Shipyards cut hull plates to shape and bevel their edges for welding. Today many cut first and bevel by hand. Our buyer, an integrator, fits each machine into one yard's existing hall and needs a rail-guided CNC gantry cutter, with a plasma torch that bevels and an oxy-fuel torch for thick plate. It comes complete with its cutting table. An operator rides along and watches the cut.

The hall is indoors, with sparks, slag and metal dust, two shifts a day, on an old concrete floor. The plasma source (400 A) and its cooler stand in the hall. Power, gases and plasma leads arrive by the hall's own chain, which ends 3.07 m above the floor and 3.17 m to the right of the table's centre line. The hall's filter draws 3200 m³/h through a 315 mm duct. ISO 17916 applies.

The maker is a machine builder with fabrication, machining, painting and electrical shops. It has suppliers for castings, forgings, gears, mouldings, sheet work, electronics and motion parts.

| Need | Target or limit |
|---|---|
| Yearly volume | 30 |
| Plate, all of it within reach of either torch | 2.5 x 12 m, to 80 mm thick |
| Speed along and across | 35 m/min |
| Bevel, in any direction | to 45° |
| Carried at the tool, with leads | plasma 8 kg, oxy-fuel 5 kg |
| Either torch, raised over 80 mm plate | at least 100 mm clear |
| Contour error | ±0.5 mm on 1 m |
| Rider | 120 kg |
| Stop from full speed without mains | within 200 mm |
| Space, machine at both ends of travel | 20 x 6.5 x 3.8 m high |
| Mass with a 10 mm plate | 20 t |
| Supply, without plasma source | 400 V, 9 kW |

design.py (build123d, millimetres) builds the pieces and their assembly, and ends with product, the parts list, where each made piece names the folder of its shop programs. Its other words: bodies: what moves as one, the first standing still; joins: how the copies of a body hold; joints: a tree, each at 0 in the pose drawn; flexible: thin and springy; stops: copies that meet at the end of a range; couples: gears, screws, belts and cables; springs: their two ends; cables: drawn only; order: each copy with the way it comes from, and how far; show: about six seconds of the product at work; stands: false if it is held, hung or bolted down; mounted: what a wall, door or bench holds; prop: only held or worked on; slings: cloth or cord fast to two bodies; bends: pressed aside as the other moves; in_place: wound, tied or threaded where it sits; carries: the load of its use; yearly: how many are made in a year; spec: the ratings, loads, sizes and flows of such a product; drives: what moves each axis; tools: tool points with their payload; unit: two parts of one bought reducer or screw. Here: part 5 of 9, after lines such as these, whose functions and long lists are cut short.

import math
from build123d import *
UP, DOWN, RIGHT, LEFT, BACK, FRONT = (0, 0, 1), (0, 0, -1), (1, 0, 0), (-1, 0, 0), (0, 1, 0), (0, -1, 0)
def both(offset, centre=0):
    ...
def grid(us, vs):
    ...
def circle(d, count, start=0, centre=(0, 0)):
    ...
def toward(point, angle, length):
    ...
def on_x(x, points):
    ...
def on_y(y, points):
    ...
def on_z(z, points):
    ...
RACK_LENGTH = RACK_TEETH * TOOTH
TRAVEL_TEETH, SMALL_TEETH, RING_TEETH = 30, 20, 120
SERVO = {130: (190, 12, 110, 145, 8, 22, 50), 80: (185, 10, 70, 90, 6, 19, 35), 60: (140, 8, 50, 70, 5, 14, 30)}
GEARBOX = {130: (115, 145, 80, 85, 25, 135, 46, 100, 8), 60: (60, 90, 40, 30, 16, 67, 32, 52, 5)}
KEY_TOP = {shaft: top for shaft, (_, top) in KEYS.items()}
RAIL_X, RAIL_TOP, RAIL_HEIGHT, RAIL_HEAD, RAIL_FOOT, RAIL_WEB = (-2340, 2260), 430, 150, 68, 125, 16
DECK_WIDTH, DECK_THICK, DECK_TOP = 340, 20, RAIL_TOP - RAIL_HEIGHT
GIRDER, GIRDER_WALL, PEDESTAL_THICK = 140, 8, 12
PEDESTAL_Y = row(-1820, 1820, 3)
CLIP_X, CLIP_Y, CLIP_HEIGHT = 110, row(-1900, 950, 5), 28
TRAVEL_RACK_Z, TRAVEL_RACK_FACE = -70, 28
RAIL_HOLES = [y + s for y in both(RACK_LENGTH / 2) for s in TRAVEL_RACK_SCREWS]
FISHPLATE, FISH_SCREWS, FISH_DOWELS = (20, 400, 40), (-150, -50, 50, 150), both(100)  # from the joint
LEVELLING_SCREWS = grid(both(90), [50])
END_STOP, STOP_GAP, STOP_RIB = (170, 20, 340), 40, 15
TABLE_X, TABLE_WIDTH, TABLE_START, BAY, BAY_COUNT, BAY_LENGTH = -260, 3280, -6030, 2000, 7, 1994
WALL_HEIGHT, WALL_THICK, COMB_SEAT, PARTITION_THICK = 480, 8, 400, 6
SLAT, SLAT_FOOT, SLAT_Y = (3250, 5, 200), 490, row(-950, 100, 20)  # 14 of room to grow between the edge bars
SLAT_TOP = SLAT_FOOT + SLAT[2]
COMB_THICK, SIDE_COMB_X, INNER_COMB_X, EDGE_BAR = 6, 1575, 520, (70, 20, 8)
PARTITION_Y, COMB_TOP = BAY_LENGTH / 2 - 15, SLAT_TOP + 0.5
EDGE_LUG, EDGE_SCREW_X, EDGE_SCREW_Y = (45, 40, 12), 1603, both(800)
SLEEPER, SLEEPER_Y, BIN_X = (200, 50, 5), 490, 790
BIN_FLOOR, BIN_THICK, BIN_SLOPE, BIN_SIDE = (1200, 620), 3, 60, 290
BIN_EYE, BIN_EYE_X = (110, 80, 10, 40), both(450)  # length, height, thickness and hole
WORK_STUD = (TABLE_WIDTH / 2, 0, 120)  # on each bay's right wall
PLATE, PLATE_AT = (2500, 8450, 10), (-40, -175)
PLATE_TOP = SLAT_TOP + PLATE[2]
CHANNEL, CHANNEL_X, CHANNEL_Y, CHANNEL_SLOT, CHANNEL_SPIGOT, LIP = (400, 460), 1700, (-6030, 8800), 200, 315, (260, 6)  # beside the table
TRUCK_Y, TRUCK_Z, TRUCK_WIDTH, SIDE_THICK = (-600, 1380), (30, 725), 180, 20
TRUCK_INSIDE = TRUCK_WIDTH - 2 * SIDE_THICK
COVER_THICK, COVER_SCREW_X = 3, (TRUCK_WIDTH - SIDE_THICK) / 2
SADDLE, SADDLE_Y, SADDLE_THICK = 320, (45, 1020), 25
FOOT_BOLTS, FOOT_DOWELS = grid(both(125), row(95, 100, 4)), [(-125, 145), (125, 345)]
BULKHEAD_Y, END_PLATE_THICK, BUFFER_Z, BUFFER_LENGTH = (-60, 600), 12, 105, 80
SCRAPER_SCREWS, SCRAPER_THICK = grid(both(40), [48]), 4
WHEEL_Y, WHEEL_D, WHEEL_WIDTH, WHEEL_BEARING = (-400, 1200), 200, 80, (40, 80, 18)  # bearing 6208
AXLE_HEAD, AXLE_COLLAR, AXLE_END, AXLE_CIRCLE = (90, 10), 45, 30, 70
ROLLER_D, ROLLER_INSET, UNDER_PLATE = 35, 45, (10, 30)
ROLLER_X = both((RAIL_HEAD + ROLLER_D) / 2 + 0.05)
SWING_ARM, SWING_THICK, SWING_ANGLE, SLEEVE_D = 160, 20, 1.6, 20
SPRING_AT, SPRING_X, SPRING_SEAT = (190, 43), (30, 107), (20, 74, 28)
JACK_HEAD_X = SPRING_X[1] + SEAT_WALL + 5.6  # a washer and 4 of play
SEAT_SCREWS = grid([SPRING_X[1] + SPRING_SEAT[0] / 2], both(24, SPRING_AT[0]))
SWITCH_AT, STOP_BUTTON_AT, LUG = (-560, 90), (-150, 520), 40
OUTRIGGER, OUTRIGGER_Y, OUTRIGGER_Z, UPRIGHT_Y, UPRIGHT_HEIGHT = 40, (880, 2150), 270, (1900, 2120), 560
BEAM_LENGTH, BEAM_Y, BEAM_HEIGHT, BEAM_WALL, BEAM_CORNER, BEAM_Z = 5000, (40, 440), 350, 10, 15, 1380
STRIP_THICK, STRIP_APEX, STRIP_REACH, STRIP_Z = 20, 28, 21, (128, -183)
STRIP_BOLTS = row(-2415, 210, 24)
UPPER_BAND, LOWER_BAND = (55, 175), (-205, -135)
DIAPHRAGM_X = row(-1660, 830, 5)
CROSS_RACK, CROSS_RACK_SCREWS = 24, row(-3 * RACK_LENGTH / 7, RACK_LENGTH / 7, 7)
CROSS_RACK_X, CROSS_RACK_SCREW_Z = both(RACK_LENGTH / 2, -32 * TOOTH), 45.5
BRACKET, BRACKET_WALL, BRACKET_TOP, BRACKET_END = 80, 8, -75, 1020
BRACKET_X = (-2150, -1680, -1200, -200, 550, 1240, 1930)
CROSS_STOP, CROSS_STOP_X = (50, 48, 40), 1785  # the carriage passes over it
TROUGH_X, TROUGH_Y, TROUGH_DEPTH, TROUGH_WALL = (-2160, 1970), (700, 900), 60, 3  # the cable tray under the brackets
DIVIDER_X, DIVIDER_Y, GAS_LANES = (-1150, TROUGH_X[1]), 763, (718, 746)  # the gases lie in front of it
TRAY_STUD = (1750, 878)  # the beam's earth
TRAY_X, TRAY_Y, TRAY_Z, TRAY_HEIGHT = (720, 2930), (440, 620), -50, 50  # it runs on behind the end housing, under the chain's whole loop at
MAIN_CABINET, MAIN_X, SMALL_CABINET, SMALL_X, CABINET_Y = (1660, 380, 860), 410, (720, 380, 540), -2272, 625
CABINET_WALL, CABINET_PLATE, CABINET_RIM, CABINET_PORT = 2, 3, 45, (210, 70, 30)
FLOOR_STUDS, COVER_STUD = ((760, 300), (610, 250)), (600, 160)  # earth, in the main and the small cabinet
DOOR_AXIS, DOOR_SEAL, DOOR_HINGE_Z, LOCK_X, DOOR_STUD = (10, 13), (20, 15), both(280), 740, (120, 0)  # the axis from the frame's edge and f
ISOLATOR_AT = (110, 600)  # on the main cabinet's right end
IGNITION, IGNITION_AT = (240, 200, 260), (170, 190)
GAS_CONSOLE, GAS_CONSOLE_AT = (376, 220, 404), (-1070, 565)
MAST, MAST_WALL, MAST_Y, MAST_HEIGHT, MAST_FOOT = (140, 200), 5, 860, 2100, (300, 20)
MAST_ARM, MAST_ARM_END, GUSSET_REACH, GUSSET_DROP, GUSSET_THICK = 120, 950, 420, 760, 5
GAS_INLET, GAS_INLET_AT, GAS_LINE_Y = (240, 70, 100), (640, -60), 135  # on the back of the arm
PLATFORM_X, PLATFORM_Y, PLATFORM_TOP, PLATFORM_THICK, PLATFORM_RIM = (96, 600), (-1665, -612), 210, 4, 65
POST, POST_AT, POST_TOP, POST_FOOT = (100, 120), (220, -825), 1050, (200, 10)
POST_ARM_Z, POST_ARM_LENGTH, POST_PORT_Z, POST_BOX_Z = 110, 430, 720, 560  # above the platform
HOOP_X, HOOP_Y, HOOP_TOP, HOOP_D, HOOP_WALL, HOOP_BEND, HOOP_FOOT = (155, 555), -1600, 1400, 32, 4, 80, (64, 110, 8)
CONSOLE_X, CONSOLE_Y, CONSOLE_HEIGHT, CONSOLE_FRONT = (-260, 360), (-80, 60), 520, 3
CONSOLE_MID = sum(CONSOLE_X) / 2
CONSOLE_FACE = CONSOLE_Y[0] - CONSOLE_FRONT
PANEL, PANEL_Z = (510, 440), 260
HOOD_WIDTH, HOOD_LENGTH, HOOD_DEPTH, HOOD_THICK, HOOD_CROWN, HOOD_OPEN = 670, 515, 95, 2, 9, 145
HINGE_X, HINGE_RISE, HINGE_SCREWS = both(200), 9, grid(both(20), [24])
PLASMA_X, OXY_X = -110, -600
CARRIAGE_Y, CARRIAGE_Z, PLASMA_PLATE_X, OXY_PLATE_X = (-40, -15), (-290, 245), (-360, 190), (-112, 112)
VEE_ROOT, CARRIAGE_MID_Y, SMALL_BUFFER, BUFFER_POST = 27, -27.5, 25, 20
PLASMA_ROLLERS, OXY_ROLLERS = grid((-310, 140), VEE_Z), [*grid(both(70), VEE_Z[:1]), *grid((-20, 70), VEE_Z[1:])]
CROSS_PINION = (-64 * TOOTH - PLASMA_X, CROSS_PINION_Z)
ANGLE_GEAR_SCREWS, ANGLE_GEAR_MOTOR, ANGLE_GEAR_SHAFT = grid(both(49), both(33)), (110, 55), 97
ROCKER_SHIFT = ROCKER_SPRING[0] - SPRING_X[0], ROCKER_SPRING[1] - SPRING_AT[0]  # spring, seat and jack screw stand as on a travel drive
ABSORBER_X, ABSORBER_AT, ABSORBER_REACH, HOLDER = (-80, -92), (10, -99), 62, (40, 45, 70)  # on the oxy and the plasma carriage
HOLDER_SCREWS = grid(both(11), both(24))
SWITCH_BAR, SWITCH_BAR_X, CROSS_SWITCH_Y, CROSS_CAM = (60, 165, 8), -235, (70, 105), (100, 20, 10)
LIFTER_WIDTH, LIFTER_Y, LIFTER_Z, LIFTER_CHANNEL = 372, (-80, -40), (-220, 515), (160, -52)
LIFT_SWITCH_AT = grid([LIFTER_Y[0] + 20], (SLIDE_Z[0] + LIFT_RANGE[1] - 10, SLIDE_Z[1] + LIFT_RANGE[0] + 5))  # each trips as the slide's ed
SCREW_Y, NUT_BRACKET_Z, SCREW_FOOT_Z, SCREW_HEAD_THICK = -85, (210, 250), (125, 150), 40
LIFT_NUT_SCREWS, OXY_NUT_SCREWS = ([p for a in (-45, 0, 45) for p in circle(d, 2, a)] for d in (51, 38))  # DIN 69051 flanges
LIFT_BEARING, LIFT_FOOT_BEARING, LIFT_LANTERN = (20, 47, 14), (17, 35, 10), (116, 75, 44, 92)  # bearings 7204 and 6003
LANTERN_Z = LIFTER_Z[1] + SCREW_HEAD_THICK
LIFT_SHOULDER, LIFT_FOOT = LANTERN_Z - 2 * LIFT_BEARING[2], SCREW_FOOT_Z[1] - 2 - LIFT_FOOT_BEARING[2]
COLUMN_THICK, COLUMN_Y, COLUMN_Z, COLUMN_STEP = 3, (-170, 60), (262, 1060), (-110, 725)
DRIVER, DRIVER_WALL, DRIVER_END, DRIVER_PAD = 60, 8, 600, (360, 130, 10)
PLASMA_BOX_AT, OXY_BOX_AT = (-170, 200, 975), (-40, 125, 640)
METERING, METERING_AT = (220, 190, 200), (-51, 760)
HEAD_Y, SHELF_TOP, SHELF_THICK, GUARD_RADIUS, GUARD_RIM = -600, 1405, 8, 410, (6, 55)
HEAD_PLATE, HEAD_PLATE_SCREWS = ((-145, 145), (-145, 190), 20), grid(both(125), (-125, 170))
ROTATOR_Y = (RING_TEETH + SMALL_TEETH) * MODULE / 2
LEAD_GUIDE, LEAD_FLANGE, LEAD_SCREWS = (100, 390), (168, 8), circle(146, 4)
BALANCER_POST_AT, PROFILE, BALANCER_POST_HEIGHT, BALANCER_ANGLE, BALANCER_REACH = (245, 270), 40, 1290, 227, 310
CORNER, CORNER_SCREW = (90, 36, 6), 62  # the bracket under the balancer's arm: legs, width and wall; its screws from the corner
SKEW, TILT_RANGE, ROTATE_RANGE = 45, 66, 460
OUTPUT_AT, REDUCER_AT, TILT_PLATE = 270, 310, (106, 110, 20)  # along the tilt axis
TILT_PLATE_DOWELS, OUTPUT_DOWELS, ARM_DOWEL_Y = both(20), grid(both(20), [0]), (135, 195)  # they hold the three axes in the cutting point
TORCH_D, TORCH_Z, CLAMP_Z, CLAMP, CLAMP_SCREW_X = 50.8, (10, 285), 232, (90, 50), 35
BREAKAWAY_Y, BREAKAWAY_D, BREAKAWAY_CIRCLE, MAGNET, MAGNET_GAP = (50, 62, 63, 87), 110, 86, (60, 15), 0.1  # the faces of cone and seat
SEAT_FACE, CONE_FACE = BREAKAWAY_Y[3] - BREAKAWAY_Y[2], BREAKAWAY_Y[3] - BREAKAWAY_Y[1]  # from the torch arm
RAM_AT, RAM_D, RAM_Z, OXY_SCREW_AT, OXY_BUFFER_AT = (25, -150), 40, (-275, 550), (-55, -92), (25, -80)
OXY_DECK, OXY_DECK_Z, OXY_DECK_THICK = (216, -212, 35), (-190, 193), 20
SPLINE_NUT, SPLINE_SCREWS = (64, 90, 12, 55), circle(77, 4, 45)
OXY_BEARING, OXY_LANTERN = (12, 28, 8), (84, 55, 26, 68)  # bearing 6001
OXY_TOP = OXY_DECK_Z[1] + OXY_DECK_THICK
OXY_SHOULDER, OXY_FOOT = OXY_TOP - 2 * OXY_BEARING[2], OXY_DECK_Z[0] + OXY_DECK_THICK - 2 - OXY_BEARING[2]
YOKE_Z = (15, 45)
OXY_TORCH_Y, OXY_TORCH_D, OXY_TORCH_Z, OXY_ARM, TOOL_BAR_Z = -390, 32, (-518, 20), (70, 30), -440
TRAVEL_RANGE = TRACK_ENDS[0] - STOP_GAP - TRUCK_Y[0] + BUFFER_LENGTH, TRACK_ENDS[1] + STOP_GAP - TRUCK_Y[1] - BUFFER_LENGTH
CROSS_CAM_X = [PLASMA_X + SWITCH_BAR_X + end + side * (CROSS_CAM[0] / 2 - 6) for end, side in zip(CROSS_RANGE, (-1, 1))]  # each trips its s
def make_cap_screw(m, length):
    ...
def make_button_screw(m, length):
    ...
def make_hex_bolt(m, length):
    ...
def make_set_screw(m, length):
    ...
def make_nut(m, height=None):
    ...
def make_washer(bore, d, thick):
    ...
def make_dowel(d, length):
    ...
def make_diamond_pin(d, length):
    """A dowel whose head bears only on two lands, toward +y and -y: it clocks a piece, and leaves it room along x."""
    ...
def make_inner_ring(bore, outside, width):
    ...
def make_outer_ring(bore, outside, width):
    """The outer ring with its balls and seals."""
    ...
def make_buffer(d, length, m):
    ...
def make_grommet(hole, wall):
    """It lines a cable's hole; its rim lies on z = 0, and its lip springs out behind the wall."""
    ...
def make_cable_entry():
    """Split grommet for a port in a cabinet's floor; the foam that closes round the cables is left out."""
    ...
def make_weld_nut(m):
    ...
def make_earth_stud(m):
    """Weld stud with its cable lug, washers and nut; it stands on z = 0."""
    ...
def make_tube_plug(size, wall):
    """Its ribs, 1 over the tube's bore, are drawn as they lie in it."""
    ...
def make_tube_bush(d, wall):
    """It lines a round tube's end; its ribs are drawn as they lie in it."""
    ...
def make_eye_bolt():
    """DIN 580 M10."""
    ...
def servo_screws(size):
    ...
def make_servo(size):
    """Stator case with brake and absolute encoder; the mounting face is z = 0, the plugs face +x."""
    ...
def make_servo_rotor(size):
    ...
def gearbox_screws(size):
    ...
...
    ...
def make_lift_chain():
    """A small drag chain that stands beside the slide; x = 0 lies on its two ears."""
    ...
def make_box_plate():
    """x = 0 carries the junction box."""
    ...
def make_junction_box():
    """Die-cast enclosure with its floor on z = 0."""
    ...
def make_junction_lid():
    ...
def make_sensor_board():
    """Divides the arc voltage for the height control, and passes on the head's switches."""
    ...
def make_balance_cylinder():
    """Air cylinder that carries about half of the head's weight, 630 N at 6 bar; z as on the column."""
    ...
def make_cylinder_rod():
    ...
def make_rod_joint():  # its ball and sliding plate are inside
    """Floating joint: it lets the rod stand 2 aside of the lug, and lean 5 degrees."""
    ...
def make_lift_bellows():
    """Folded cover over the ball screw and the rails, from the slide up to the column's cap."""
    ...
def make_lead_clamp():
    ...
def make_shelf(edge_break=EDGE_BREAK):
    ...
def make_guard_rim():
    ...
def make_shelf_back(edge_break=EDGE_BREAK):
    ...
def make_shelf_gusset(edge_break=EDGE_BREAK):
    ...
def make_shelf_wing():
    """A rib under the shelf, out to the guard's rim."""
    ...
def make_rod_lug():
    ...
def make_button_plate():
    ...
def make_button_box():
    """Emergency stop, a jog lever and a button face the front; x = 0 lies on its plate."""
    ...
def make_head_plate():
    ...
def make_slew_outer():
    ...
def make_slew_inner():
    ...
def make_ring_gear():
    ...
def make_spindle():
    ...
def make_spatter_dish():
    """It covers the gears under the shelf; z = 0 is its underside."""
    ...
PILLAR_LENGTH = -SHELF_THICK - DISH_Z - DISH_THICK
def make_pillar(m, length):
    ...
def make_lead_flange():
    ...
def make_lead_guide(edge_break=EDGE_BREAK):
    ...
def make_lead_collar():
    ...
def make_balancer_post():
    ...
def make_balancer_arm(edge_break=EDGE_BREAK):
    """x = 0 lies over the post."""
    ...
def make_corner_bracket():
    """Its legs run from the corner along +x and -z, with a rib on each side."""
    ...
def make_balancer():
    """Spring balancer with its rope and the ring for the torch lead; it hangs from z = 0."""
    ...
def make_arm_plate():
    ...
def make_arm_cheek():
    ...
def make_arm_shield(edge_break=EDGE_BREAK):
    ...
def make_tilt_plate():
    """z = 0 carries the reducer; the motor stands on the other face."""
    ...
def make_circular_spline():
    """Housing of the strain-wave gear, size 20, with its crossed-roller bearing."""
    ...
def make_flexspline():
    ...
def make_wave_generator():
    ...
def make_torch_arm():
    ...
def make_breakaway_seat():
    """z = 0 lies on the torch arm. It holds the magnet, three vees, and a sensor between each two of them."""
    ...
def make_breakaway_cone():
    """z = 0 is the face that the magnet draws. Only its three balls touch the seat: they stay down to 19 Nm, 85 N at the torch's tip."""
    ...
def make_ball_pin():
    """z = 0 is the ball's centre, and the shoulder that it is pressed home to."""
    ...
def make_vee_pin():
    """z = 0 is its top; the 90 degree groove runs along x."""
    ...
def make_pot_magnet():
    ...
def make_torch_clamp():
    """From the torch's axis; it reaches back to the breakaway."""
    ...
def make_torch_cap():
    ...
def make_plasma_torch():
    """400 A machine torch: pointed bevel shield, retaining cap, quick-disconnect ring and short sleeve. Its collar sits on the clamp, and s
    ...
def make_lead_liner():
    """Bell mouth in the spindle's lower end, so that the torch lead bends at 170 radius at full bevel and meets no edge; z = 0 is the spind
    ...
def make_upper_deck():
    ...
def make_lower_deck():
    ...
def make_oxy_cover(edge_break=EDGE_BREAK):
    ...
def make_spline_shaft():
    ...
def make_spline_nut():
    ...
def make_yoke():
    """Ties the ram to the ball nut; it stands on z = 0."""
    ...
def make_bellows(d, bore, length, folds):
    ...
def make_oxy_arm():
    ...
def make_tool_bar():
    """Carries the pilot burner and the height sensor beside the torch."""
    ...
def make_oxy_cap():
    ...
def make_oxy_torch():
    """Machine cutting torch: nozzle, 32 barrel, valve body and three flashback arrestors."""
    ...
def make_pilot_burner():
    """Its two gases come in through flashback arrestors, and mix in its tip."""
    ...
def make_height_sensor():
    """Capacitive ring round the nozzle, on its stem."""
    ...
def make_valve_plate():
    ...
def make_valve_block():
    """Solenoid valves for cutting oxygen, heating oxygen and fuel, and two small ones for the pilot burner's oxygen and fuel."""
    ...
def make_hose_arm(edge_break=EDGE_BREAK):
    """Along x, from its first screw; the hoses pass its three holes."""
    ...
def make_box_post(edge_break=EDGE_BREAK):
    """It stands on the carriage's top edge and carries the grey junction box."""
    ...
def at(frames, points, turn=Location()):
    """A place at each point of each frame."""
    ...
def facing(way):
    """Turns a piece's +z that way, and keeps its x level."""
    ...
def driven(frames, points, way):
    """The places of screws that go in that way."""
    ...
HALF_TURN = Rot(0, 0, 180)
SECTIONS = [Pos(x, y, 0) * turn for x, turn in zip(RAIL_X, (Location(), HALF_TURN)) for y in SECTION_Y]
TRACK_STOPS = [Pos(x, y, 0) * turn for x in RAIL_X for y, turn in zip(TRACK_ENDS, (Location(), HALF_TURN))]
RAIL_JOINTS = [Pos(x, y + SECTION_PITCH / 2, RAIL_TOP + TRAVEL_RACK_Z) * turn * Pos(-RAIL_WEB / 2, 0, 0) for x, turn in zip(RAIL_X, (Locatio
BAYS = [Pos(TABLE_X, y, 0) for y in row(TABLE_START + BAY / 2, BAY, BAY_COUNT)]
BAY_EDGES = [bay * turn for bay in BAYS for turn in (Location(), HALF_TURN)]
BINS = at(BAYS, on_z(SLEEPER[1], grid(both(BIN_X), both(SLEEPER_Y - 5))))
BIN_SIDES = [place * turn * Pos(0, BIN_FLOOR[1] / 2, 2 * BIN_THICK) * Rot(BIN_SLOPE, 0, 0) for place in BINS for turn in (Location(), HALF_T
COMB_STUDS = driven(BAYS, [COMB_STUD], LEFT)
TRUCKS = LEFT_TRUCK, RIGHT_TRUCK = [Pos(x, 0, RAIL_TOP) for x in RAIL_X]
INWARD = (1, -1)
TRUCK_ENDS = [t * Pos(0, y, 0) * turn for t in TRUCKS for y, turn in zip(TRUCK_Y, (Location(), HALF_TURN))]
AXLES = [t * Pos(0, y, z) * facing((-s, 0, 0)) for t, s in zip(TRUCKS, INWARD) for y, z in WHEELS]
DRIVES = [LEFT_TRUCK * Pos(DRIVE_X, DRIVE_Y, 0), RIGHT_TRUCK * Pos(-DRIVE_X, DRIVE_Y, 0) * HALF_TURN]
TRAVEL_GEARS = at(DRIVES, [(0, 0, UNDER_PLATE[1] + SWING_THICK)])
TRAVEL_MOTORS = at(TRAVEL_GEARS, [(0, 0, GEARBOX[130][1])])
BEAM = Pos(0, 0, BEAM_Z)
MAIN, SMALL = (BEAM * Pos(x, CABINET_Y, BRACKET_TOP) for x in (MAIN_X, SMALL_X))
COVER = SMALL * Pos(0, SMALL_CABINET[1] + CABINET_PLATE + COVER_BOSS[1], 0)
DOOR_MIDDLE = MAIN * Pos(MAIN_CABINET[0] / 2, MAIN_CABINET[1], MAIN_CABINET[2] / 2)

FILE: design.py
DOORS = [DOOR_MIDDLE * Rot(0, turn, 0) * Pos(DOOR_AXIS[0] - MAIN_CABINET[0] / 2, CABINET_PLATE + DOOR_AXIS[1], 0) for turn in (0, 180)]
DOOR_HINGES, LOCKS = at(DOORS, on_y(0, grid([0], DOOR_HINGE_Z))), at(DOORS, [(LOCK_X, 0, 0)])
TROUGH_Z = BEAM_Z + BRACKET_TOP - BRACKET - TROUGH_DEPTH + TROUGH_WALL
BEAM_EARTH, FLOOR_EARTHS = Pos(*TRAY_STUD, TROUGH_Z), [frame * Pos(*stud, CABINET_PLATE) for frame, stud in zip((MAIN, SMALL), FLOOR_STUDS)]
COVER_EARTH, DOOR_EARTHS = COVER * Pos(COVER_STUD[0], 0, COVER_STUD[1]) * facing(FRONT), at(DOORS, on_y(-CABINET_WALL, [DOOR_STUD]), facing(FRONT))
ISOLATOR = MAIN * Pos(MAIN_CABINET[0] - CABINET_WALL, *ISOLATOR_AT) * Location(Plane((0, 0, 0), UP, LEFT))
MAST_BASE = RIGHT_TRUCK * Pos(0, MAST_Y, TRUCK_Z[1] + SADDLE_THICK)
FEED = MAST_BASE * Pos(0, 0, MAST_TOP - MAST_ARM)
GAS_FEED = MAST_BASE * Pos(GAS_INLET_AT[0], MAST[1] / 2, MAST_TOP + GAS_INLET_AT[1]) * facing(BACK)
POST_BASE = RIGHT_TRUCK * Pos(*POST_AT, PLATFORM_TOP)
POST_BOX = POST_BASE * Pos(0, -POST[1] / 2, POST_BOX_Z) * Location(Plane((0, 0, 0), UP, FRONT))
CONSOLE = RIGHT_TRUCK * Pos(*POST_AT, POST_TOP)
CONTROL = CONSOLE * Pos(CONSOLE_MID, CONSOLE_FACE, PANEL_Z) * facing(FRONT)
HINGE = CONSOLE * Pos(CONSOLE_MID, CONSOLE_FACE, CONSOLE_HEIGHT + HINGE_RISE)
HOOD = HINGE * Rot(-HOOD_OPEN, 0, 0)
HOOD_UP, HOOD_DOWN = [(0, *toward((0, 0), 90 - HOOD_OPEN, s)) for s in (1, -1)]
SEAT_BASE = RIGHT_TRUCK * Pos(sum(HOOP_X) / 2, HOOP_Y, 0)
PLASMA, OXY = BEAM * Pos(PLASMA_X, 0, 0), BEAM * Pos(OXY_X, 0, 0)
ROCKER = PLASMA * Pos(CROSS_PINION[0], CARRIAGE_Y[0], CROSS_PINION[1]) * facing(FRONT)
ROCKER_SEAT = ROCKER * Pos(*ROCKER_SHIFT, -UNDER_PLATE[1])
CROSS_GEAR = ROCKER * Pos(0, 0, SWING_THICK)
HOLDERS = [frame * Pos(x, CARRIAGE_Y[1], ABSORBER_AT[1]) for frame, x in zip((OXY, PLASMA), ABSORBER_X)]
CROSS_SWITCHES = at(PLASMA, on_z(CARRIAGE_Z[1] + SWITCH_BAR[2], grid([SWITCH_BAR_X], CROSS_SWITCH_Y)))
CROSS_MOTOR = CROSS_GEAR * Location(ANGLE_GEAR_INPUT) * Pos(0, 0, ANGLE_GEAR_MOTOR[0]) * Rot(0, 0, -90)
LIFT_SCREW = PLASMA * Pos(0, SCREW_Y, 0)
LIFT_MOTOR = LIFT_SCREW * Pos(0, 0, LANTERN_Z + LIFT_LANTERN[1]) * Rot(0, 0, 90)
LIFT_SWITCHES = at(PLASMA, on_x(LIFTER_WIDTH / 2, LIFT_SWITCH_AT), Location(Plane((0, 0, 0), UP, RIGHT)))
BOXES = [frame * Pos(*spot) * facing(LEFT) for frame, spot in ((PLASMA, PLASMA_BOX_AT), (OXY, OXY_BOX_AT))]
HEAD = Pos(PLASMA_X, HEAD_Y, SHELF_TOP)
ROTATOR_GEAR = HEAD * Pos(0, ROTATOR_Y, HEAD_PLATE[2])
ROTATOR_MOTOR = ROTATOR_GEAR * Pos(0, 0, GEARBOX[60][1]) * Rot(0, 0, 90)
ROTATOR_SHAFT = ROTATOR_GEAR * Rot(0, 0, 180 / SMALL_TEETH)
ROTATOR_KEY = (*toward((0, 0), 180 / SMALL_TEETH, 1), 0)
BALANCER_ARM = HEAD * Pos(*BALANCER_POST_AT, BALANCER_POST_HEIGHT + PROFILE / 2) * Rot(0, 0, BALANCER_ANGLE)
ARM_CORNER = BALANCER_ARM * Pos(PROFILE / 2, 0, -PROFILE / 2)
ARM_WAY, ARM_WAY_BACK = ((*toward((0, 0), BALANCER_ANGLE, s), 0) for s in (1, -1))
CORNER_BOLTS = [*driven(ARM_CORNER, [(CORNER_SCREW, 0, -CORNER[2])], UP), *driven(ARM_CORNER, [(CORNER[2], 0, -CORNER_SCREW)], LEFT)]
POINT = Pos(PLASMA_X, HEAD_Y, PLATE_TOP)
REDUCER = POINT * Rot(SKEW - 90, 0, 0) * Pos(0, 0, REDUCER_AT)
OUTPUT_PINS = at(REDUCER, on_z(OUTPUT_AT - REDUCER_AT - 12, OUTPUT_DOWELS))
TILT_MOTOR = REDUCER * Pos(0, 0, TILT_PLATE[2]) * Rot(0, 0, -90)
BREAKAWAY = POINT * Pos(0, BREAKAWAY_Y[3], CLAMP_Z) * facing(FRONT)
RAM, OXY_SCREW = OXY * Pos(*RAM_AT, 0), OXY * Pos(*OXY_SCREW_AT, 0)
OXY_MOTOR = OXY_SCREW * Pos(0, 0, OXY_TOP + OXY_LANTERN[1]) * HALF_TURN
SPLINE_NUTS = [RAM * Pos(0, 0, OXY_TOP), RAM * Pos(0, 0, OXY_DECK_Z[0]) * facing(DOWN)]
OXY_TORCH = OXY * Pos(RAM_AT[0], OXY_TORCH_Y, 0)
OXY_CLAMPS = at(OXY_TORCH, [(0, 0, RAM_Z[0] - OXY_ARM[1]), (0, 0, TOOL_BAR_Z)])


if __name__ == "__main__":
    pedestal_foot = make_pedestal_foot()
    pedestal = make_pedestal()
    track_girder = make_track_girder()
    track_deck = make_track_deck()
    stop_rib = make_stop_rib()
    end_stop = make_end_stop()
    limit_cam = make_limit_cam()
    sleeper = make_sleeper()
    table_wall = make_table_wall()
    partition = make_partition()
    work_stud = make_earth_stud(12)
    slag_bin = make_slag_bin()
    bin_eye = make_bin_eye()
    side_comb = make_side_comb()
    edge_lug = make_edge_lug()
    inner_comb = make_inner_comb()
    slat = make_slat()
    edge_bar = make_edge_bar()
    rail = make_rail()
    rail_clip = make_rail_clip()
    travel_rack = make_travel_rack()
    fishplate = make_fishplate()
    ship_plate = make_ship_plate()
    suction_channel = make_suction_channel()
    channel_lips = make_channel_lips()
    outer_side = make_outer_side()
    bulkhead = make_bulkhead()
    end_plate = make_end_plate()
    inner_side = make_inner_side()
    roller_plate = make_roller_plate()
    drive_shelf = make_drive_shelf()
    saddle = make_saddle()
    wheel = make_wheel()
    wheel_bearing_outer = make_outer_ring(*WHEEL_BEARING)
    wheel_bearing_inner = make_inner_ring(*WHEEL_BEARING)
    bearing_spacer = make_bearing_spacer()
    axle_spacer = make_axle_spacer()
    axle = make_axle()
    side_roller = make_side_roller()
    scraper = make_scraper()
    truck_buffer = make_buffer(80, BUFFER_LENGTH, 12)
    swing_plate = make_swing_plate()
    travel_gearbox = make_gearbox(130)
    travel_output = make_gearbox_output(130)
    travel_input = make_gearbox_input(130)
    travel_pinion = make_travel_pinion()
    large_servo = make_servo(130)
    large_rotor = make_servo_rotor(130)
    swing_sleeve = make_swing_sleeve()
    mesh_spring = make_mesh_spring()
    spring_seat = make_spring_seat()
    beam = make_beam()
    diaphragm = make_diaphragm()
    beam_cap = make_beam_cap()
    upper_band = make_upper_band()
    lower_band = make_lower_band()
    beam_foot = make_beam_foot()
    beam_bracket = make_beam_bracket()
    cable_tray = make_cable_tray()
    earth_stud = make_earth_stud(8)
    chain_tray = make_chain_tray()
    upper_bed = make_upper_bed()
    lower_bed = make_lower_bed()
    tray_divider = make_tray_divider()
    cross_stop = make_cross_stop()
    cross_cam = make_cross_cam()
    guide_strip = make_guide_strip()
    cross_rack = make_cross_rack()
    plasma_carriage = make_plasma_carriage()
    vee_roller = make_vee_roller()
    oxy_carriage = make_oxy_carriage()
    absorber_holder = make_absorber_holder()
    shock_absorber = make_shock_absorber()
    buffer_post = make_pillar(8, BUFFER_POST)
    lower_deck = make_lower_deck()
    small_buffer = make_buffer(20, SMALL_BUFFER, 8)
    oxy_bearing_outer = make_outer_ring(*OXY_BEARING)
    oxy_bearing_inner = make_inner_ring(*OXY_BEARING)
    yoke = make_yoke()

    oxy_screw = make_ball_screw(16, OXY_BEARING, OXY_FOOT + OXY_BEARING[2], OXY_SHOULDER, OXY_BEARING, OXY_TOP + 8, 8, OXY_TOP + 22)
    oxy_nut = make_ball_nut(16, 28, 32, 48, 10, OXY_NUT_SCREWS, 5, 40)
    upper_deck = make_upper_deck()
    oxy_locknut = make_locknut(12, 17, 6)
    oxy_coupling = make_coupling(25, 34, 8, 13, 14, 18)
    spline_nut = make_spline_nut()
    spline_shaft = make_spline_shaft()
    oxy_lantern = make_oxy_lantern()
    small_servo = make_servo(60)
    small_rotor = make_servo_rotor(60)
    oxy_cover = make_oxy_cover()
    link_bar = make_link_bar()
    stop_block = make_stop_block()
    stop_plate = make_stop_plate()
    stop_pin = make_stop_pin()
    end_housing = make_end_housing()
    end_lid = make_end_lid()
    nose_cover = make_nose_cover()
    tail_cover = make_tail_cover()
    drive_cover = make_drive_cover()
    drive_lid = make_drive_lid()
    lid_grommet = make_grommet(30, DRIVE_COVER_THICK)
    truck_duct = make_truck_duct()
    limit_switch = make_limit_switch()
    stop_button = make_stop_button()
    blower = make_blower()
    air_pipe = make_air_pipe()
    air_nozzle = make_air_nozzle()
    pipe_cap = make_pipe_cap()
    pipe_block = make_pipe_block()
    spatter_apron = make_spatter_apron()
    suction_hood = make_suction_hood()
    suction_floor = make_suction_floor()
    suction_shoe = make_suction_shoe()
    outrigger = make_outrigger()
    upright = make_upright()
    small_plug = make_tube_plug(OUTRIGGER, 3)
    large_plug = make_tube_plug(BRACKET, BRACKET_WALL)
    cross_gearbox = make_angle_gearbox()
    cross_output = make_angle_output()
    cross_input = make_gearbox_input(80, ANGLE_GEAR_MOTOR[0], 18)
    cross_pinion = make_cross_pinion()
    middle_servo = make_servo(80)
    middle_rotor = make_servo_rotor(80)
    rocker = make_rocker()
    switch_bar = make_switch_bar()
    cross_switch = make_barrel_switch(12, 17, 90, 65)
    lifter_body = make_lifter_body()
    profile_rail = make_profile_rail()
    guide_block = make_guide_block()
    rail_clamp = make_rail_clamp()
    screw_foot = make_screw_foot()
    foot_bearing_outer = make_outer_ring(*LIFT_FOOT_BEARING)
    foot_bearing_inner = make_inner_ring(*LIFT_FOOT_BEARING)
    nut_bracket = make_nut_bracket()
    lift_screw = make_ball_screw(25, LIFT_FOOT_BEARING, SCREW_FOOT_Z[1] - 2, LIFT_SHOULDER, LIFT_BEARING, LANTERN_Z + 10, 14, LANTERN_Z + 34)
    lift_nut = make_ball_nut(25, 40, 41, 62, 10, LIFT_NUT_SCREWS, 6, 48)
    screw_head = make_screw_head()
    thrust_bearing_outer = make_outer_ring(*LIFT_BEARING)
    thrust_bearing_inner = make_inner_ring(*LIFT_BEARING)
    lift_locknut = make_locknut(20, 28, 8)
    lift_coupling = make_coupling(40, 50, 14, 21, 19, 23)
    lift_lantern = make_lift_lantern()
    lift_switch = make_lift_switch()
    slide_plate = make_slide_plate()
    column = make_column()
    weld_nut_m6 = make_weld_nut(6)
    weld_nut_m5 = make_weld_nut(5)
    column_cap = make_column_cap()
    driver_pad = make_driver_pad()
    chain_driver = make_chain_driver()
    chain_ear = make_chain_ear()
    box_plate = make_box_plate()
    driver_plug = make_tube_plug(DRIVER, DRIVER_WALL)
    column_grommet = make_grommet(70, COLUMN_THICK)
    column_hatch = make_column_hatch()
    metering_console = make_console_case(METERING)
    regulator = make_regulator()
    lead_clamp = make_lead_clamp()
    box_post = make_box_post()
    black_box = make_junction_box()
    grey_box = make_junction_box()
    sensor_board = make_sensor_board()
    black_lid = make_junction_lid()
    grey_lid = make_junction_lid()
    shelf = make_shelf()
    guard_rim = make_guard_rim()
    shelf_back = make_shelf_back()
    shelf_gusset = make_shelf_gusset()
    shelf_wing = make_shelf_wing()
    rod_lug = make_rod_lug()
    button_plate = make_button_plate()
    balance_cylinder = make_balance_cylinder()
    cylinder_rod = make_cylinder_rod()
    rod_joint = make_rod_joint()
    lift_bellows = make_lift_bellows()
    lift_chain = make_lift_chain()
    button_box = make_button_box()
    balancer_post = make_balancer_post()
    head_plate = make_head_plate()
    slew_inner = make_slew_inner()
    slew_outer = make_slew_outer()
    rotator_gearbox = make_gearbox(60)
    rotator_output = make_gearbox_output(60)
    rotator_input = make_gearbox_input(60)
    rotator_pinion = make_rotator_pinion()
    spindle = make_spindle()
    ring_gear = make_ring_gear()
    lead_flange = make_lead_flange()
    lead_guide = make_lead_guide()
    lead_collar = make_lead_collar()
    guide_bush = make_tube_bush(LEAD_GUIDE[0], 4)
    pillar = make_pillar(6, PILLAR_LENGTH)
    spatter_dish = make_spatter_dish()
    balancer_arm = make_balancer_arm()
    corner_bracket = make_corner_bracket()
    balancer = make_balancer()
    tilt_plate = make_tilt_plate()
    circular_spline = make_circular_spline()
    flexspline = make_flexspline()
    wave_generator = make_wave_generator()
    arm_cheek = make_arm_cheek()
    arm_plate = make_arm_plate()
    arm_shield = make_arm_shield()
    torch_arm = make_torch_arm()
    lead_liner = make_lead_liner()
    breakaway_seat = make_breakaway_seat()
    pot_magnet = make_pot_magnet()
    vee_pin = make_vee_pin()
    collision_sensor = make_barrel_switch(8, 13, 45, SEAT_FACE)
    torch_clamp = make_torch_clamp()
    breakaway_cone = make_breakaway_cone()
    ball_pin = make_ball_pin()
    plasma_torch = make_plasma_torch()
    torch_cap = make_torch_cap()
    oxy_arm = make_oxy_arm()
    oxy_torch = make_oxy_torch()
    tool_bar = make_tool_bar()
    oxy_cap = make_oxy_cap()
    pilot_burner = make_pilot_burner()
    height_sensor = make_height_sensor()
    bellows = make_bellows(96, RAM_D + 0.5, RAM_Z[1] - OXY_TOP - SPLINE_NUT[2], 16)
    ram_bellows = make_bellows(76, RAM_D + 0.5, OXY_DECK_Z[0] - SPLINE_NUT[2] - RAM_Z[0], 12)
    valve_plate = make_valve_plate()
    valve_block = make_valve_block()
    hose_arm = make_hose_arm()
    drag_chain = make_drag_chain()
    main_shell = make_main_shell()
    mounting_boss = make_mounting_boss()
    main_floor = make_main_floor()
    main_roof = make_main_roof()
    eye_pad = make_eye_pad()
    main_frame = make_main_frame()
    eye_bolt = make_eye_bolt()
    cable_entry = make_cable_entry()
    small_shell = make_small_shell()
    small_floor = make_small_floor()
    small_roof = make_small_roof()
    small_frame = make_small_frame()
    cover_boss = make_cover_boss()
    stack_light = make_stack_light()
    horn = make_horn()
    mounting_plate = make_mounting_plate()
    large_drive = make_panel_unit("large drive")
    small_drive = make_panel_unit("small drive")
    power_supply = make_panel_unit("power supply")
    line_filter = make_panel_unit("line filter")
    contactor = make_panel_unit("contactor")
    main_fuses = make_panel_unit("main fuses")
    safety_relay = make_panel_unit("safety relay")
    fieldbus_station = make_panel_unit("fieldbus station")
    terminal_row = make_panel_unit("terminal row")
    isolator = make_isolator()
    isolator_handle = make_isolator_handle()
    cooler = make_cooler()
    ignition_console = make_console_case(IGNITION)
    post_lug = make_post_lug()
    door_post = make_door_post()
    main_seal = make_main_seal()
    main_door = make_main_door()
    door_hinge = make_door_hinge()
    door_knuckle = make_door_knuckle()
    lock_case = make_lock_case()
    lock_cam = make_lock_cam()
    small_seal = make_cover_seal(SMALL_CABINET)
    small_cover = make_small_cover()
    gas_shelf = make_gas_shelf()
    gas_console = make_console_case(GAS_CONSOLE)
    manifold_stand = make_manifold_stand()
    valve_train = make_valve_train()
    mast_foot = make_mast_foot()
    mast = make_mast()
    mast_arm = make_mast_arm()
    arm_cap = make_arm_cap()
    mast_cap = make_mast_cap()
    mast_gusset = make_mast_gusset()
    feed_bracket = make_feed_bracket()
    mast_grommet = make_grommet(50, MAST_WALL)
    supply_inlet = make_supply_inlet()
    gas_inlet = make_gas_inlet()
    hose_clamp = make_hose_clamp()
    runner = make_runner()
    runner_cap = make_runner_cap()
    platform_flange = make_platform_flange()
    platform_rib = make_platform_rib()
    platform = make_platform()
    post_foot = make_post_foot()
    console_post = make_console_post()
    post_gusset = make_post_gusset()
    post_arm = make_post_arm()
    console_housing = make_console_housing()
    gas_panel = make_gas_panel()
    console_front = make_console_front()
    handle = make_handle()
    post_grommet = make_grommet(50, 4)
    duct_plug = make_duct_plug()
    console_grommet = make_grommet(60, 2)
    post_box = make_post_box()
    hood = make_hood()
    hood_side = make_hood_side()
    hood_grip = make_hood_grip()
    hinge_flap = make_hinge_flap()
    hinge_leaf = make_hinge_leaf()
    hinge_bar = make_hinge_bar()
    control_panel = make_control_panel()
    touch_screen = make_touch_screen()
    hoop = make_hoop()
    rung = make_rung()
    side_rail = make_side_rail()
    hoop_sleeve = make_hoop_sleeve()
    hoop_foot = make_hoop_foot()
    seat_pan = make_seat_pan()
    seat_leg = make_seat_leg()
    cushion = make_cushion()
    button_screw_m5x10 = make_button_screw(5, 10)
    button_screw_m5x16 = make_button_screw(5, 16)
    button_screw_m6x8 = make_button_screw(6, 8)
    button_screw_m6x10 = make_button_screw(6, 10)
    button_screw_m6x12 = make_button_screw(6, 12)
    cap_screw_m4x8 = make_cap_screw(4, 8)
    cap_screw_m4x10 = make_cap_screw(4, 10)
    cap_screw_m4x16 = make_cap_screw(4, 16)
    cap_screw_m5x10 = make_cap_screw(5, 10)
    cap_screw_m5x12 = make_cap_screw(5, 12)
    cap_screw_m5x16 = make_cap_screw(5, 16)
    cap_screw_m5x18 = make_cap_screw(5, 18)
    cap_screw_m5x20 = make_cap_screw(5, 20)
    cap_screw_m5x35 = make_cap_screw(5, 35)
    cap_screw_m5x40 = make_cap_screw(5, 40)
    cap_screw_m6x10 = make_cap_screw(6, 10)
    cap_screw_m6x12 = make_cap_screw(6, 12)
    cap_screw_m6x16 = make_cap_screw(6, 16)
    cap_screw_m6x20 = make_cap_screw(6, 20)
    cap_screw_m6x22 = make_cap_screw(6, 22)
    cap_screw_m6x25 = make_cap_screw(6, 25)
    cap_screw_m6x30 = make_cap_screw(6, 30)
    cap_screw_m6x35 = make_cap_screw(6, 35)
    cap_screw_m6x50 = make_cap_screw(6, 50)
    cap_screw_m8x16 = make_cap_screw(8, 16)
    cap_screw_m8x20 = make_cap_screw(8, 20)
    cap_screw_m8x25 = make_cap_screw(8, 25)
    cap_screw_m8x30 = make_cap_screw(8, 30)
    cap_screw_m8x35 = make_cap_screw(8, 35)
    cap_screw_m8x45 = make_cap_screw(8, 45)
    cap_screw_m8x50 = make_cap_screw(8, 50)
    cap_screw_m8x55 = make_cap_screw(8, 55)
    cap_screw_m8x110 = make_cap_screw(8, 110)
    cap_screw_m10x30 = make_cap_screw(10, 30)
    cap_screw_m10x35 = make_cap_screw(10, 35)
    cap_screw_m10x50 = make_cap_screw(10, 50)
    cap_screw_m10x55 = make_cap_screw(10, 55)
    cap_screw_m10x60 = make_cap_screw(10, 60)
    cap_screw_m10x90 = make_cap_screw(10, 90)
    cap_screw_m12x30 = make_cap_screw(12, 30)
    cap_screw_m12x45 = make_cap_screw(12, 45)
    cap_screw_m12x60 = make_cap_screw(12, 60)
    dowel_5x20 = make_dowel(5, 20)
    diamond_pin = make_diamond_pin(5, 20)
    dowel_6x16 = make_dowel(6, 16)
    dowel_6x20 = make_dowel(6, 20)
    dowel_10x35 = make_dowel(10, 35)
    dowel_16x40 = make_dowel(16, 40)
    hex_bolt_m8x12 = make_hex_bolt(8, 12)
    hex_bolt_m8x16 = make_hex_bolt(8, 16)
    hex_bolt_m8x20 = make_hex_bolt(8, 20)
    hex_bolt_m8x25 = make_hex_bolt(8, 25)
    hex_bolt_m8x110 = make_hex_bolt(8, 110)
    hex_bolt_m16x30 = make_hex_bolt(16, 30)
    hex_bolt_m16x40 = make_hex_bolt(16, 40)
    hex_bolt_m16x45 = make_hex_bolt(16, 45)
    hex_bolt_m20x45 = make_hex_bolt(20, 45)
    nut_m5 = make_nut(5)
    nut_m8 = make_nut(8)
    nut_m16 = make_nut(16)
    set_screw_m5x6 = make_set_screw(5, 6)
    set_screw_m6x10 = make_set_screw(6, 10)
    set_screw_m6x20 = make_set_screw(6, 20)
    set_screw_m8x16 = make_set_screw(8, 16)
    thin_nut_m16 = make_nut(16, 8)
    washer_m8 = make_washer(8.4, 16, 1.6)

    assembly = Compound(children=[
        # Track
        *[place * pedestal_foot for place in at(SECTIONS, on_z(0, grid([0], PEDESTAL_Y)))],  # Pedestal foot
        *[place * hex_bolt_m16x30 for place in driven(SECTIONS, on_z(30, [(x, y + v) for y in PEDESTAL_Y for x, v in LEVELLING_SCREWS]), DOWN)],  # Hex bolt M16x30
        *[place * pedestal for place in at(SECTIONS, on_z(PEDESTAL_THICK, grid([0], PEDESTAL_Y)))],  # Pedestal
        *[place * track_girder for place in at(SECTIONS, [(0, 0, DECK_TOP - DECK_THICK)])],  # Track girder
        *[place * track_deck for place in at(SECTIONS, [(0, 0, DECK_TOP)])],  # Track deck
        *[place * stop_rib for place in at(TRACK_STOPS, on_z(DECK_TOP - DECK_THICK, grid(both((GIRDER + STOP_RIB) / 2), [0])))],  # Stop rib
        *[place * end_stop for place in at(TRACK_STOPS, [(0, -STOP_GAP, DECK_TOP - DECK_THICK)])],  # End stop
        *[place * limit_cam for place in [Pos(RAIL_X[0] - TRUCK_WIDTH / 2 - 20, y + SWITCH_AT[0], DECK_TOP) * turn for y, turn in zip(TRAVEL_RANGE, (Location(), HALF_TURN))]],  # Limit cam
        # Table
        *[place * sleeper for place in at(BAYS, on_z(0, grid([0], both(SLEEPER_Y))))],  # Sleeper
        *[place * table_wall for place in at(BAYS, on_z(0, grid(both((TABLE_WIDTH - WALL_THICK) / 2), [0])))],  # Table wall
        *[place * partition for place in at(BAYS, on_z(0, grid([0], both(PARTITION_Y))))],  # Partition
        *[place * partition for place in at(BAYS, on_z(0, grid([0], both(PARTITION_Y))), HALF_TURN)],  # Partition
        *[place * work_stud for place in driven(BAYS, [WORK_STUD], LEFT)],  # Work stud
        *[place * slag_bin for place in BINS],  # Slag bin
        *[place * bin_eye for place in at(BIN_SIDES, on_z(-BIN_THICK, grid(BIN_EYE_X, [BIN_SIDE - BIN_EYE[0] / 2 - 5])), facing(RIGHT))],  # Bin eye
        *[place * side_comb for place in at(BAYS, on_z(COMB_SEAT, grid(both(SIDE_COMB_X), [0])))],  # Side comb
        *[place * work_stud for place in COMB_STUDS],  # Work stud
        *[place * edge_lug for place in at(BAY_EDGES, on_z(COMB_TOP, grid([-SIDE_COMB_X - COMB_THICK / 2], EDGE_SCREW_Y)))],  # Edge lug
        *[place * inner_comb for place in at(BAYS, on_z(COMB_SEAT, grid(both(INNER_COMB_X), [0])))],  # Inner comb
        *[place * slat for place in at(BAYS, on_z(SLAT_FOOT, grid([0], SLAT_Y)))],  # Slat
        *[place * edge_bar for place in at(BAY_EDGES, [(-TABLE_WIDTH / 2, 0, COMB_TOP + EDGE_BAR[2])])],  # Edge bar
        *[place * cap_screw_m8x20 for place in driven(BAY_EDGES, on_z(COMB_TOP - EDGE_LUG[2], grid([-EDGE_SCREW_X], EDGE_SCREW_Y)), UP)],  # Cap screw M8x20
        # Rails
        *[place * rail for place in at(SECTIONS, [(0, 0, RAIL_TOP)])],  # Rail
        *[place * rail_clip for place in at(SECTIONS, on_z(DECK_TOP, grid([CLIP_X], CLIP_Y))) + at(SECTIONS, on_z(DECK_TOP, grid([-CLIP_X], CLIP_Y)), HALF_TURN)],  # Rail clip
        *[place * hex_bolt_m16x45 for place in driven(SECTIONS, on_z(DECK_TOP + CLIP_HEIGHT, grid(both(CLIP_X), CLIP_Y)), DOWN)],  # Hex bolt M16x45
        *[place * travel_rack for place in at(SECTIONS, on_z(RAIL_TOP + TRAVEL_RACK_Z, grid([0], both(RACK_LENGTH / 2))))],  # Travel rack
        *[place * cap_screw_m10x35 for place in driven(SECTIONS, on_x(-RAIL_WEB / 2, grid(RAIL_HOLES, [RAIL_TOP + TRAVEL_RACK_Z])), RIGHT)],  # Cap screw M10x35
        *[place * dowel_10x35 for place in driven(RAIL_JOINTS, on_x(RAIL_WEB - 1, grid(FISH_DOWELS, [0])), RIGHT)],  # Dowel 10x35
        *[place * fishplate for place in RAIL_JOINTS],  # Fishplate
        *[place * cap_screw_m10x55 for place in driven(RAIL_JOINTS, on_x(-FISHPLATE[0], grid(FISH_SCREWS, [0])), RIGHT)],  # Cap screw M10x55
        Pos(*PLATE_AT, SLAT_TOP) * ship_plate,  # Ship plate-1
        Pos(CHANNEL_X, 0, 0) * suction_channel,  # Suction channel-1
        Pos(CHANNEL_X, 0, CHANNEL[1]) * channel_lips,  # Channel lips-1

        # Trucks
        *[place * outer_side for place in [t * Pos(-s * COVER_SCREW_X, 0, 0) for t, s in zip(TRUCKS, INWARD)]],  # Outer side
        *[place * bulkhead for place in at(TRUCKS, on_z(60, grid([0], BULKHEAD_Y)))],  # Bulkhead
        *[place * end_plate for place in TRUCK_ENDS],  # End plate
        *[place * inner_side for place in [t * Pos(s * COVER_SCREW_X, 0, 0) for t, s in zip(TRUCKS, INWARD)]],  # Inner side
        *[place * roller_plate for place in TRUCK_ENDS],  # Roller plate
        *[place * drive_shelf for place in DRIVES],  # Drive shelf
        *[place * saddle for place in at(TRUCKS, [(0, 0, TRUCK_Z[1])])],  # Saddle
        *[place * wheel for place in AXLES],  # Wheel
        *[place * wheel_bearing_outer for place in at(AXLES, [(0, 0, WHEEL_WIDTH / 2 - WHEEL_BEARING[2])])],  # Wheel bearing outer
        *[place * wheel_bearing_inner for place in at(AXLES, [(0, 0, WHEEL_WIDTH / 2 - WHEEL_BEARING[2])])],  # Wheel bearing inner
        *[place * bearing_spacer for place in at(AXLES, [(0, 0, WHEEL_BEARING[2] - WHEEL_WIDTH / 2)])],  # Bearing spacer
        *[place * wheel_bearing_outer for place in at(AXLES, [(0, 0, -WHEEL_WIDTH / 2)])],  # Wheel bearing outer
        *[place * wheel_bearing_inner for place in at(AXLES, [(0, 0, -WHEEL_WIDTH / 2)])],  # Wheel bearing inner
        *[place * axle_spacer for place in at(AXLES, [(0, 0, -TRUCK_INSIDE / 2)])],  # Axle spacer
        *[place * axle for place in AXLES],  # Axle
        *[place * cap_screw_m8x25 for place in driven(AXLES, on_z(TRUCK_WIDTH / 2 + AXLE_HEAD[1], circle(AXLE_CIRCLE, 4, 45)), DOWN)],  # Cap screw M8x25
        *[place * side_roller for place in at(TRUCK_ENDS[2:], on_z(UNDER_PLATE[0], grid(ROLLER_X, [ROLLER_INSET])))],  # Side roller
        *[place * nut_m16 for place in at(TRUCK_ENDS[2:], on_z(UNDER_PLATE[1], grid(ROLLER_X, [ROLLER_INSET])))],  # Nut M16
        *[place * scraper for place in TRUCK_ENDS],  # Scraper
        *[place * cap_screw_m6x16 for place in driven(TRUCK_ENDS, on_y(-SCRAPER_THICK, SCRAPER_SCREWS), BACK)],  # Cap screw M6x16
        *[place * truck_buffer for place in driven(TRUCK_ENDS, [(0, 0, BUFFER_Z)], BACK)],  # Truck buffer
        *[place * dowel_16x40 for place in at(TRUCKS, on_z(TRUCK_Z[1] + 5, FOOT_DOWELS))],  # Dowel 16x40
        # Travel drives
        *[place * swing_plate for place in at(DRIVES, [(0, 0, UNDER_PLATE[1])])],  # Swing plate
        *[place * travel_gearbox for place in TRAVEL_GEARS],  # Travel gearbox
        *[place * travel_output for place in TRAVEL_GEARS],  # Travel output
        *[place * travel_input for place in TRAVEL_GEARS],  # Travel input
        *[place * cap_screw_m8x25 for place in driven(DRIVES, on_z(UNDER_PLATE[1] + 9, gearbox_screws(130)), UP)],  # Cap screw M8x25
        *[place * travel_pinion for place in at(TRAVEL_GEARS, [(0, 0, -GEARBOX[130][5])])],  # Travel pinion
        *[place * set_screw_m6x10 for place in driven(TRAVEL_GEARS, [(KEY_TOP[25] + 10, 0, 39 - GEARBOX[130][5])], LEFT)],  # Set screw M6x10
        *[place * large_servo for place in TRAVEL_MOTORS],  # Large servo
        *[place * large_rotor for place in TRAVEL_MOTORS],  # Large rotor
        *[place * cap_screw_m8x25 for place in driven(TRAVEL_MOTORS, on_z(SERVO[130][1], servo_screws(130)), DOWN)],  # Cap screw M8x25
        *[place * swing_sleeve for place in at(DRIVES, on_z(UNDER_PLATE[1], grid([0], both(SWING_ARM))))],  # Swing sleeve
        *[place * cap_screw_m12x45 for place in driven(DRIVES, on_z(UNDER_PLATE[1] + SWING_THICK + 6.1, grid([0], both(SWING_ARM))), DOWN)],  # Cap screw M12x45
        *[place * mesh_spring for place in at(DRIVES, [(SPRING_X[0], *SPRING_AT)], facing(RIGHT))],  # Mesh spring
        *[place * spring_seat for place in at(DRIVES, [(SPRING_X[1], SPRING_AT[0], UNDER_PLATE[1])])],  # Spring seat
        *[place * washer_m8 for place in driven(DRIVES, [(JACK_HEAD_X, *SPRING_AT)], RIGHT)],  # Washer M8
        *[place * cap_screw_m8x110 for place in driven(DRIVES, [(JACK_HEAD_X, *SPRING_AT)], LEFT)],  # Cap screw M8x110
        *[place * cap_screw_m8x45 for place in driven(DRIVES, on_z(UNDER_PLATE[1] + SPRING_SEAT[2], SEAT_SCREWS), DOWN)],  # Cap screw M8x45
        # Beam
        BEAM * beam,  # Beam-1
        *[place * diaphragm for place in at(BEAM, [(x, sum(BEAM_Y) / 2, 0) for x in DIAPHRAGM_X])],  # Diaphragm
        *[place * beam_cap for place in at(BEAM, [(x, sum(BEAM_Y) / 2, 0) for x in both(BEAM_LENGTH / 2 - 4)])],  # Beam cap
        BEAM * upper_band,  # Upper band-1
        BEAM * lower_band,  # Lower band-1
        *[place * beam_foot for place in at(TRUCKS, [(0, 0, TRUCK_Z[1] + SADDLE_THICK)])],  # Beam foot
        *[place * beam_bracket for place in at(BEAM, on_z(BRACKET_TOP, grid(BRACKET_X, [0])))],  # Beam bracket
        BEAM * Pos(0, 0, BRACKET_TOP - BRACKET) * cable_tray,  # Cable tray-1
        BEAM_EARTH * earth_stud,  # Earth stud-1
        BEAM * Pos(0, 0, TRAY_Z) * chain_tray,  # Chain tray-1
        BEAM * upper_bed,  # Upper bed-1
        BEAM * lower_bed,  # Lower bed-1
        Pos(0, DIVIDER_Y, TROUGH_Z) * tray_divider,  # Tray divider-1
        BEAM * Pos(CROSS_STOP_X, BEAM_Y[0], ABSORBER_AT[1]) * cross_stop,  # Cross stop-1
        *[place * cross_cam for place in at(BEAM, on_z(BEAM_HEIGHT / 2, zip(CROSS_CAM_X, CROSS_SWITCH_Y)))],  # Cross cam
        *[place * guide_strip for place in [BEAM * Pos(0, 0, z) * Rot(0, turn, 0) for z, turn in zip(STRIP_Z, (0, 180))]],  # Guide strip
        *[place * hex_bolt_m16x40 for place in driven(BEAM, on_y(0, grid(STRIP_BOLTS, STRIP_Z)), BACK)],  # Hex bolt M16x40
        *[place * cross_rack for place in at(BEAM, on_y(BEAM_Y[0], grid(CROSS_RACK_X, [UPPER_BAND[0]])))],  # Cross rack
        *[place * cap_screw_m6x25 for place in driven(BEAM, on_y(BEAM_Y[0] - CROSS_RACK + 7, CROSS_RACK_HOLES), BACK)],  # Cap screw M6x25
        # Carriages
        PLASMA * plasma_carriage,  # Plasma carriage-1
        *[place * vee_roller for place in driven(PLASMA, on_y(CARRIAGE_Y[1], PLASMA_ROLLERS), BACK)],  # Vee roller
        *[place * thin_nut_m16 for place in driven(PLASMA, on_y(ROLLER_NUT_Y, PLASMA_ROLLERS), BACK)],  # Thin nut M16
        OXY * oxy_carriage,  # Oxy carriage-1
        *[place * vee_roller for place in driven(OXY, on_y(CARRIAGE_Y[1], OXY_ROLLERS), BACK)],  # Vee roller
        *[place * thin_nut_m16 for place in driven(OXY, on_y(ROLLER_NUT_Y, OXY_ROLLERS), BACK)],  # Thin nut M16
        *[place * absorber_holder for place in HOLDERS],  # Absorber holder
        *[place * cap_screw_m8x55 for place in driven(HOLDERS, on_y(HOLDER[1] - 9, HOLDER_SCREWS), FRONT)],  # Cap screw M8x55
        *[place * shock_absorber for place in [holder * Pos(0, ABSORBER_AT[0] - CARRIAGE_Y[1], 0) * facing(way) for holder, way in zip(HOLDERS, (LEFT, RIGHT))]],  # Shock absorber
        *[place * buffer_post for place in driven(OXY, [(*OXY_BUFFER_AT, OXY_DECK_Z[0])], UP)],  # Buffer post
        # Oxy-fuel lift
        OXY * Pos(0, 0, OXY_DECK_Z[0]) * lower_deck,  # Lower deck-1
        *[place * cap_screw_m8x30 for place in driven(OXY, on_y(CARRIAGE_Y[1] - 9, OXY_DECK_HOLES[::2]), FRONT)],  # Cap screw M8x30
        *[place * small_buffer for place in driven(OXY, [(*OXY_BUFFER_AT, OXY_DECK_Z[0] + OXY_DECK_THICK)], DOWN)],  # Small buffer
        *[place * small_buffer for place in driven(OXY, [(*OXY_BUFFER_AT, OXY_DECK_Z[0] - BUFFER_POST)], UP)],  # Small buffer
        OXY_SCREW * Pos(0, 0, OXY_FOOT) * oxy_bearing_outer,  # Oxy bearing outer-1
        OXY_SCREW * Pos(0, 0, OXY_FOOT) * oxy_bearing_inner,  # Oxy bearing inner-1
        OXY * Pos(0, 0, YOKE_Z[0]) * yoke,  # Yoke-1
        OXY_SCREW * oxy_screw,  # Oxy screw-1
        OXY_SCREW * Pos(0, 0, YOKE_Z[1]) * oxy_nut,  # Oxy nut-1
        *[place * cap_screw_m5x20 for place in driven(OXY_SCREW, on_z(YOKE_Z[1] + 10, OXY_NUT_SCREWS), DOWN)],  # Cap screw M5x20
        OXY * Pos(0, 0, OXY_DECK_Z[1]) * upper_deck,  # Upper deck-1
        *[place * cap_screw_m8x30 for place in driven(OXY, on_y(CARRIAGE_Y[1] - 9, OXY_DECK_HOLES[1::2]), FRONT)],  # Cap screw M8x30
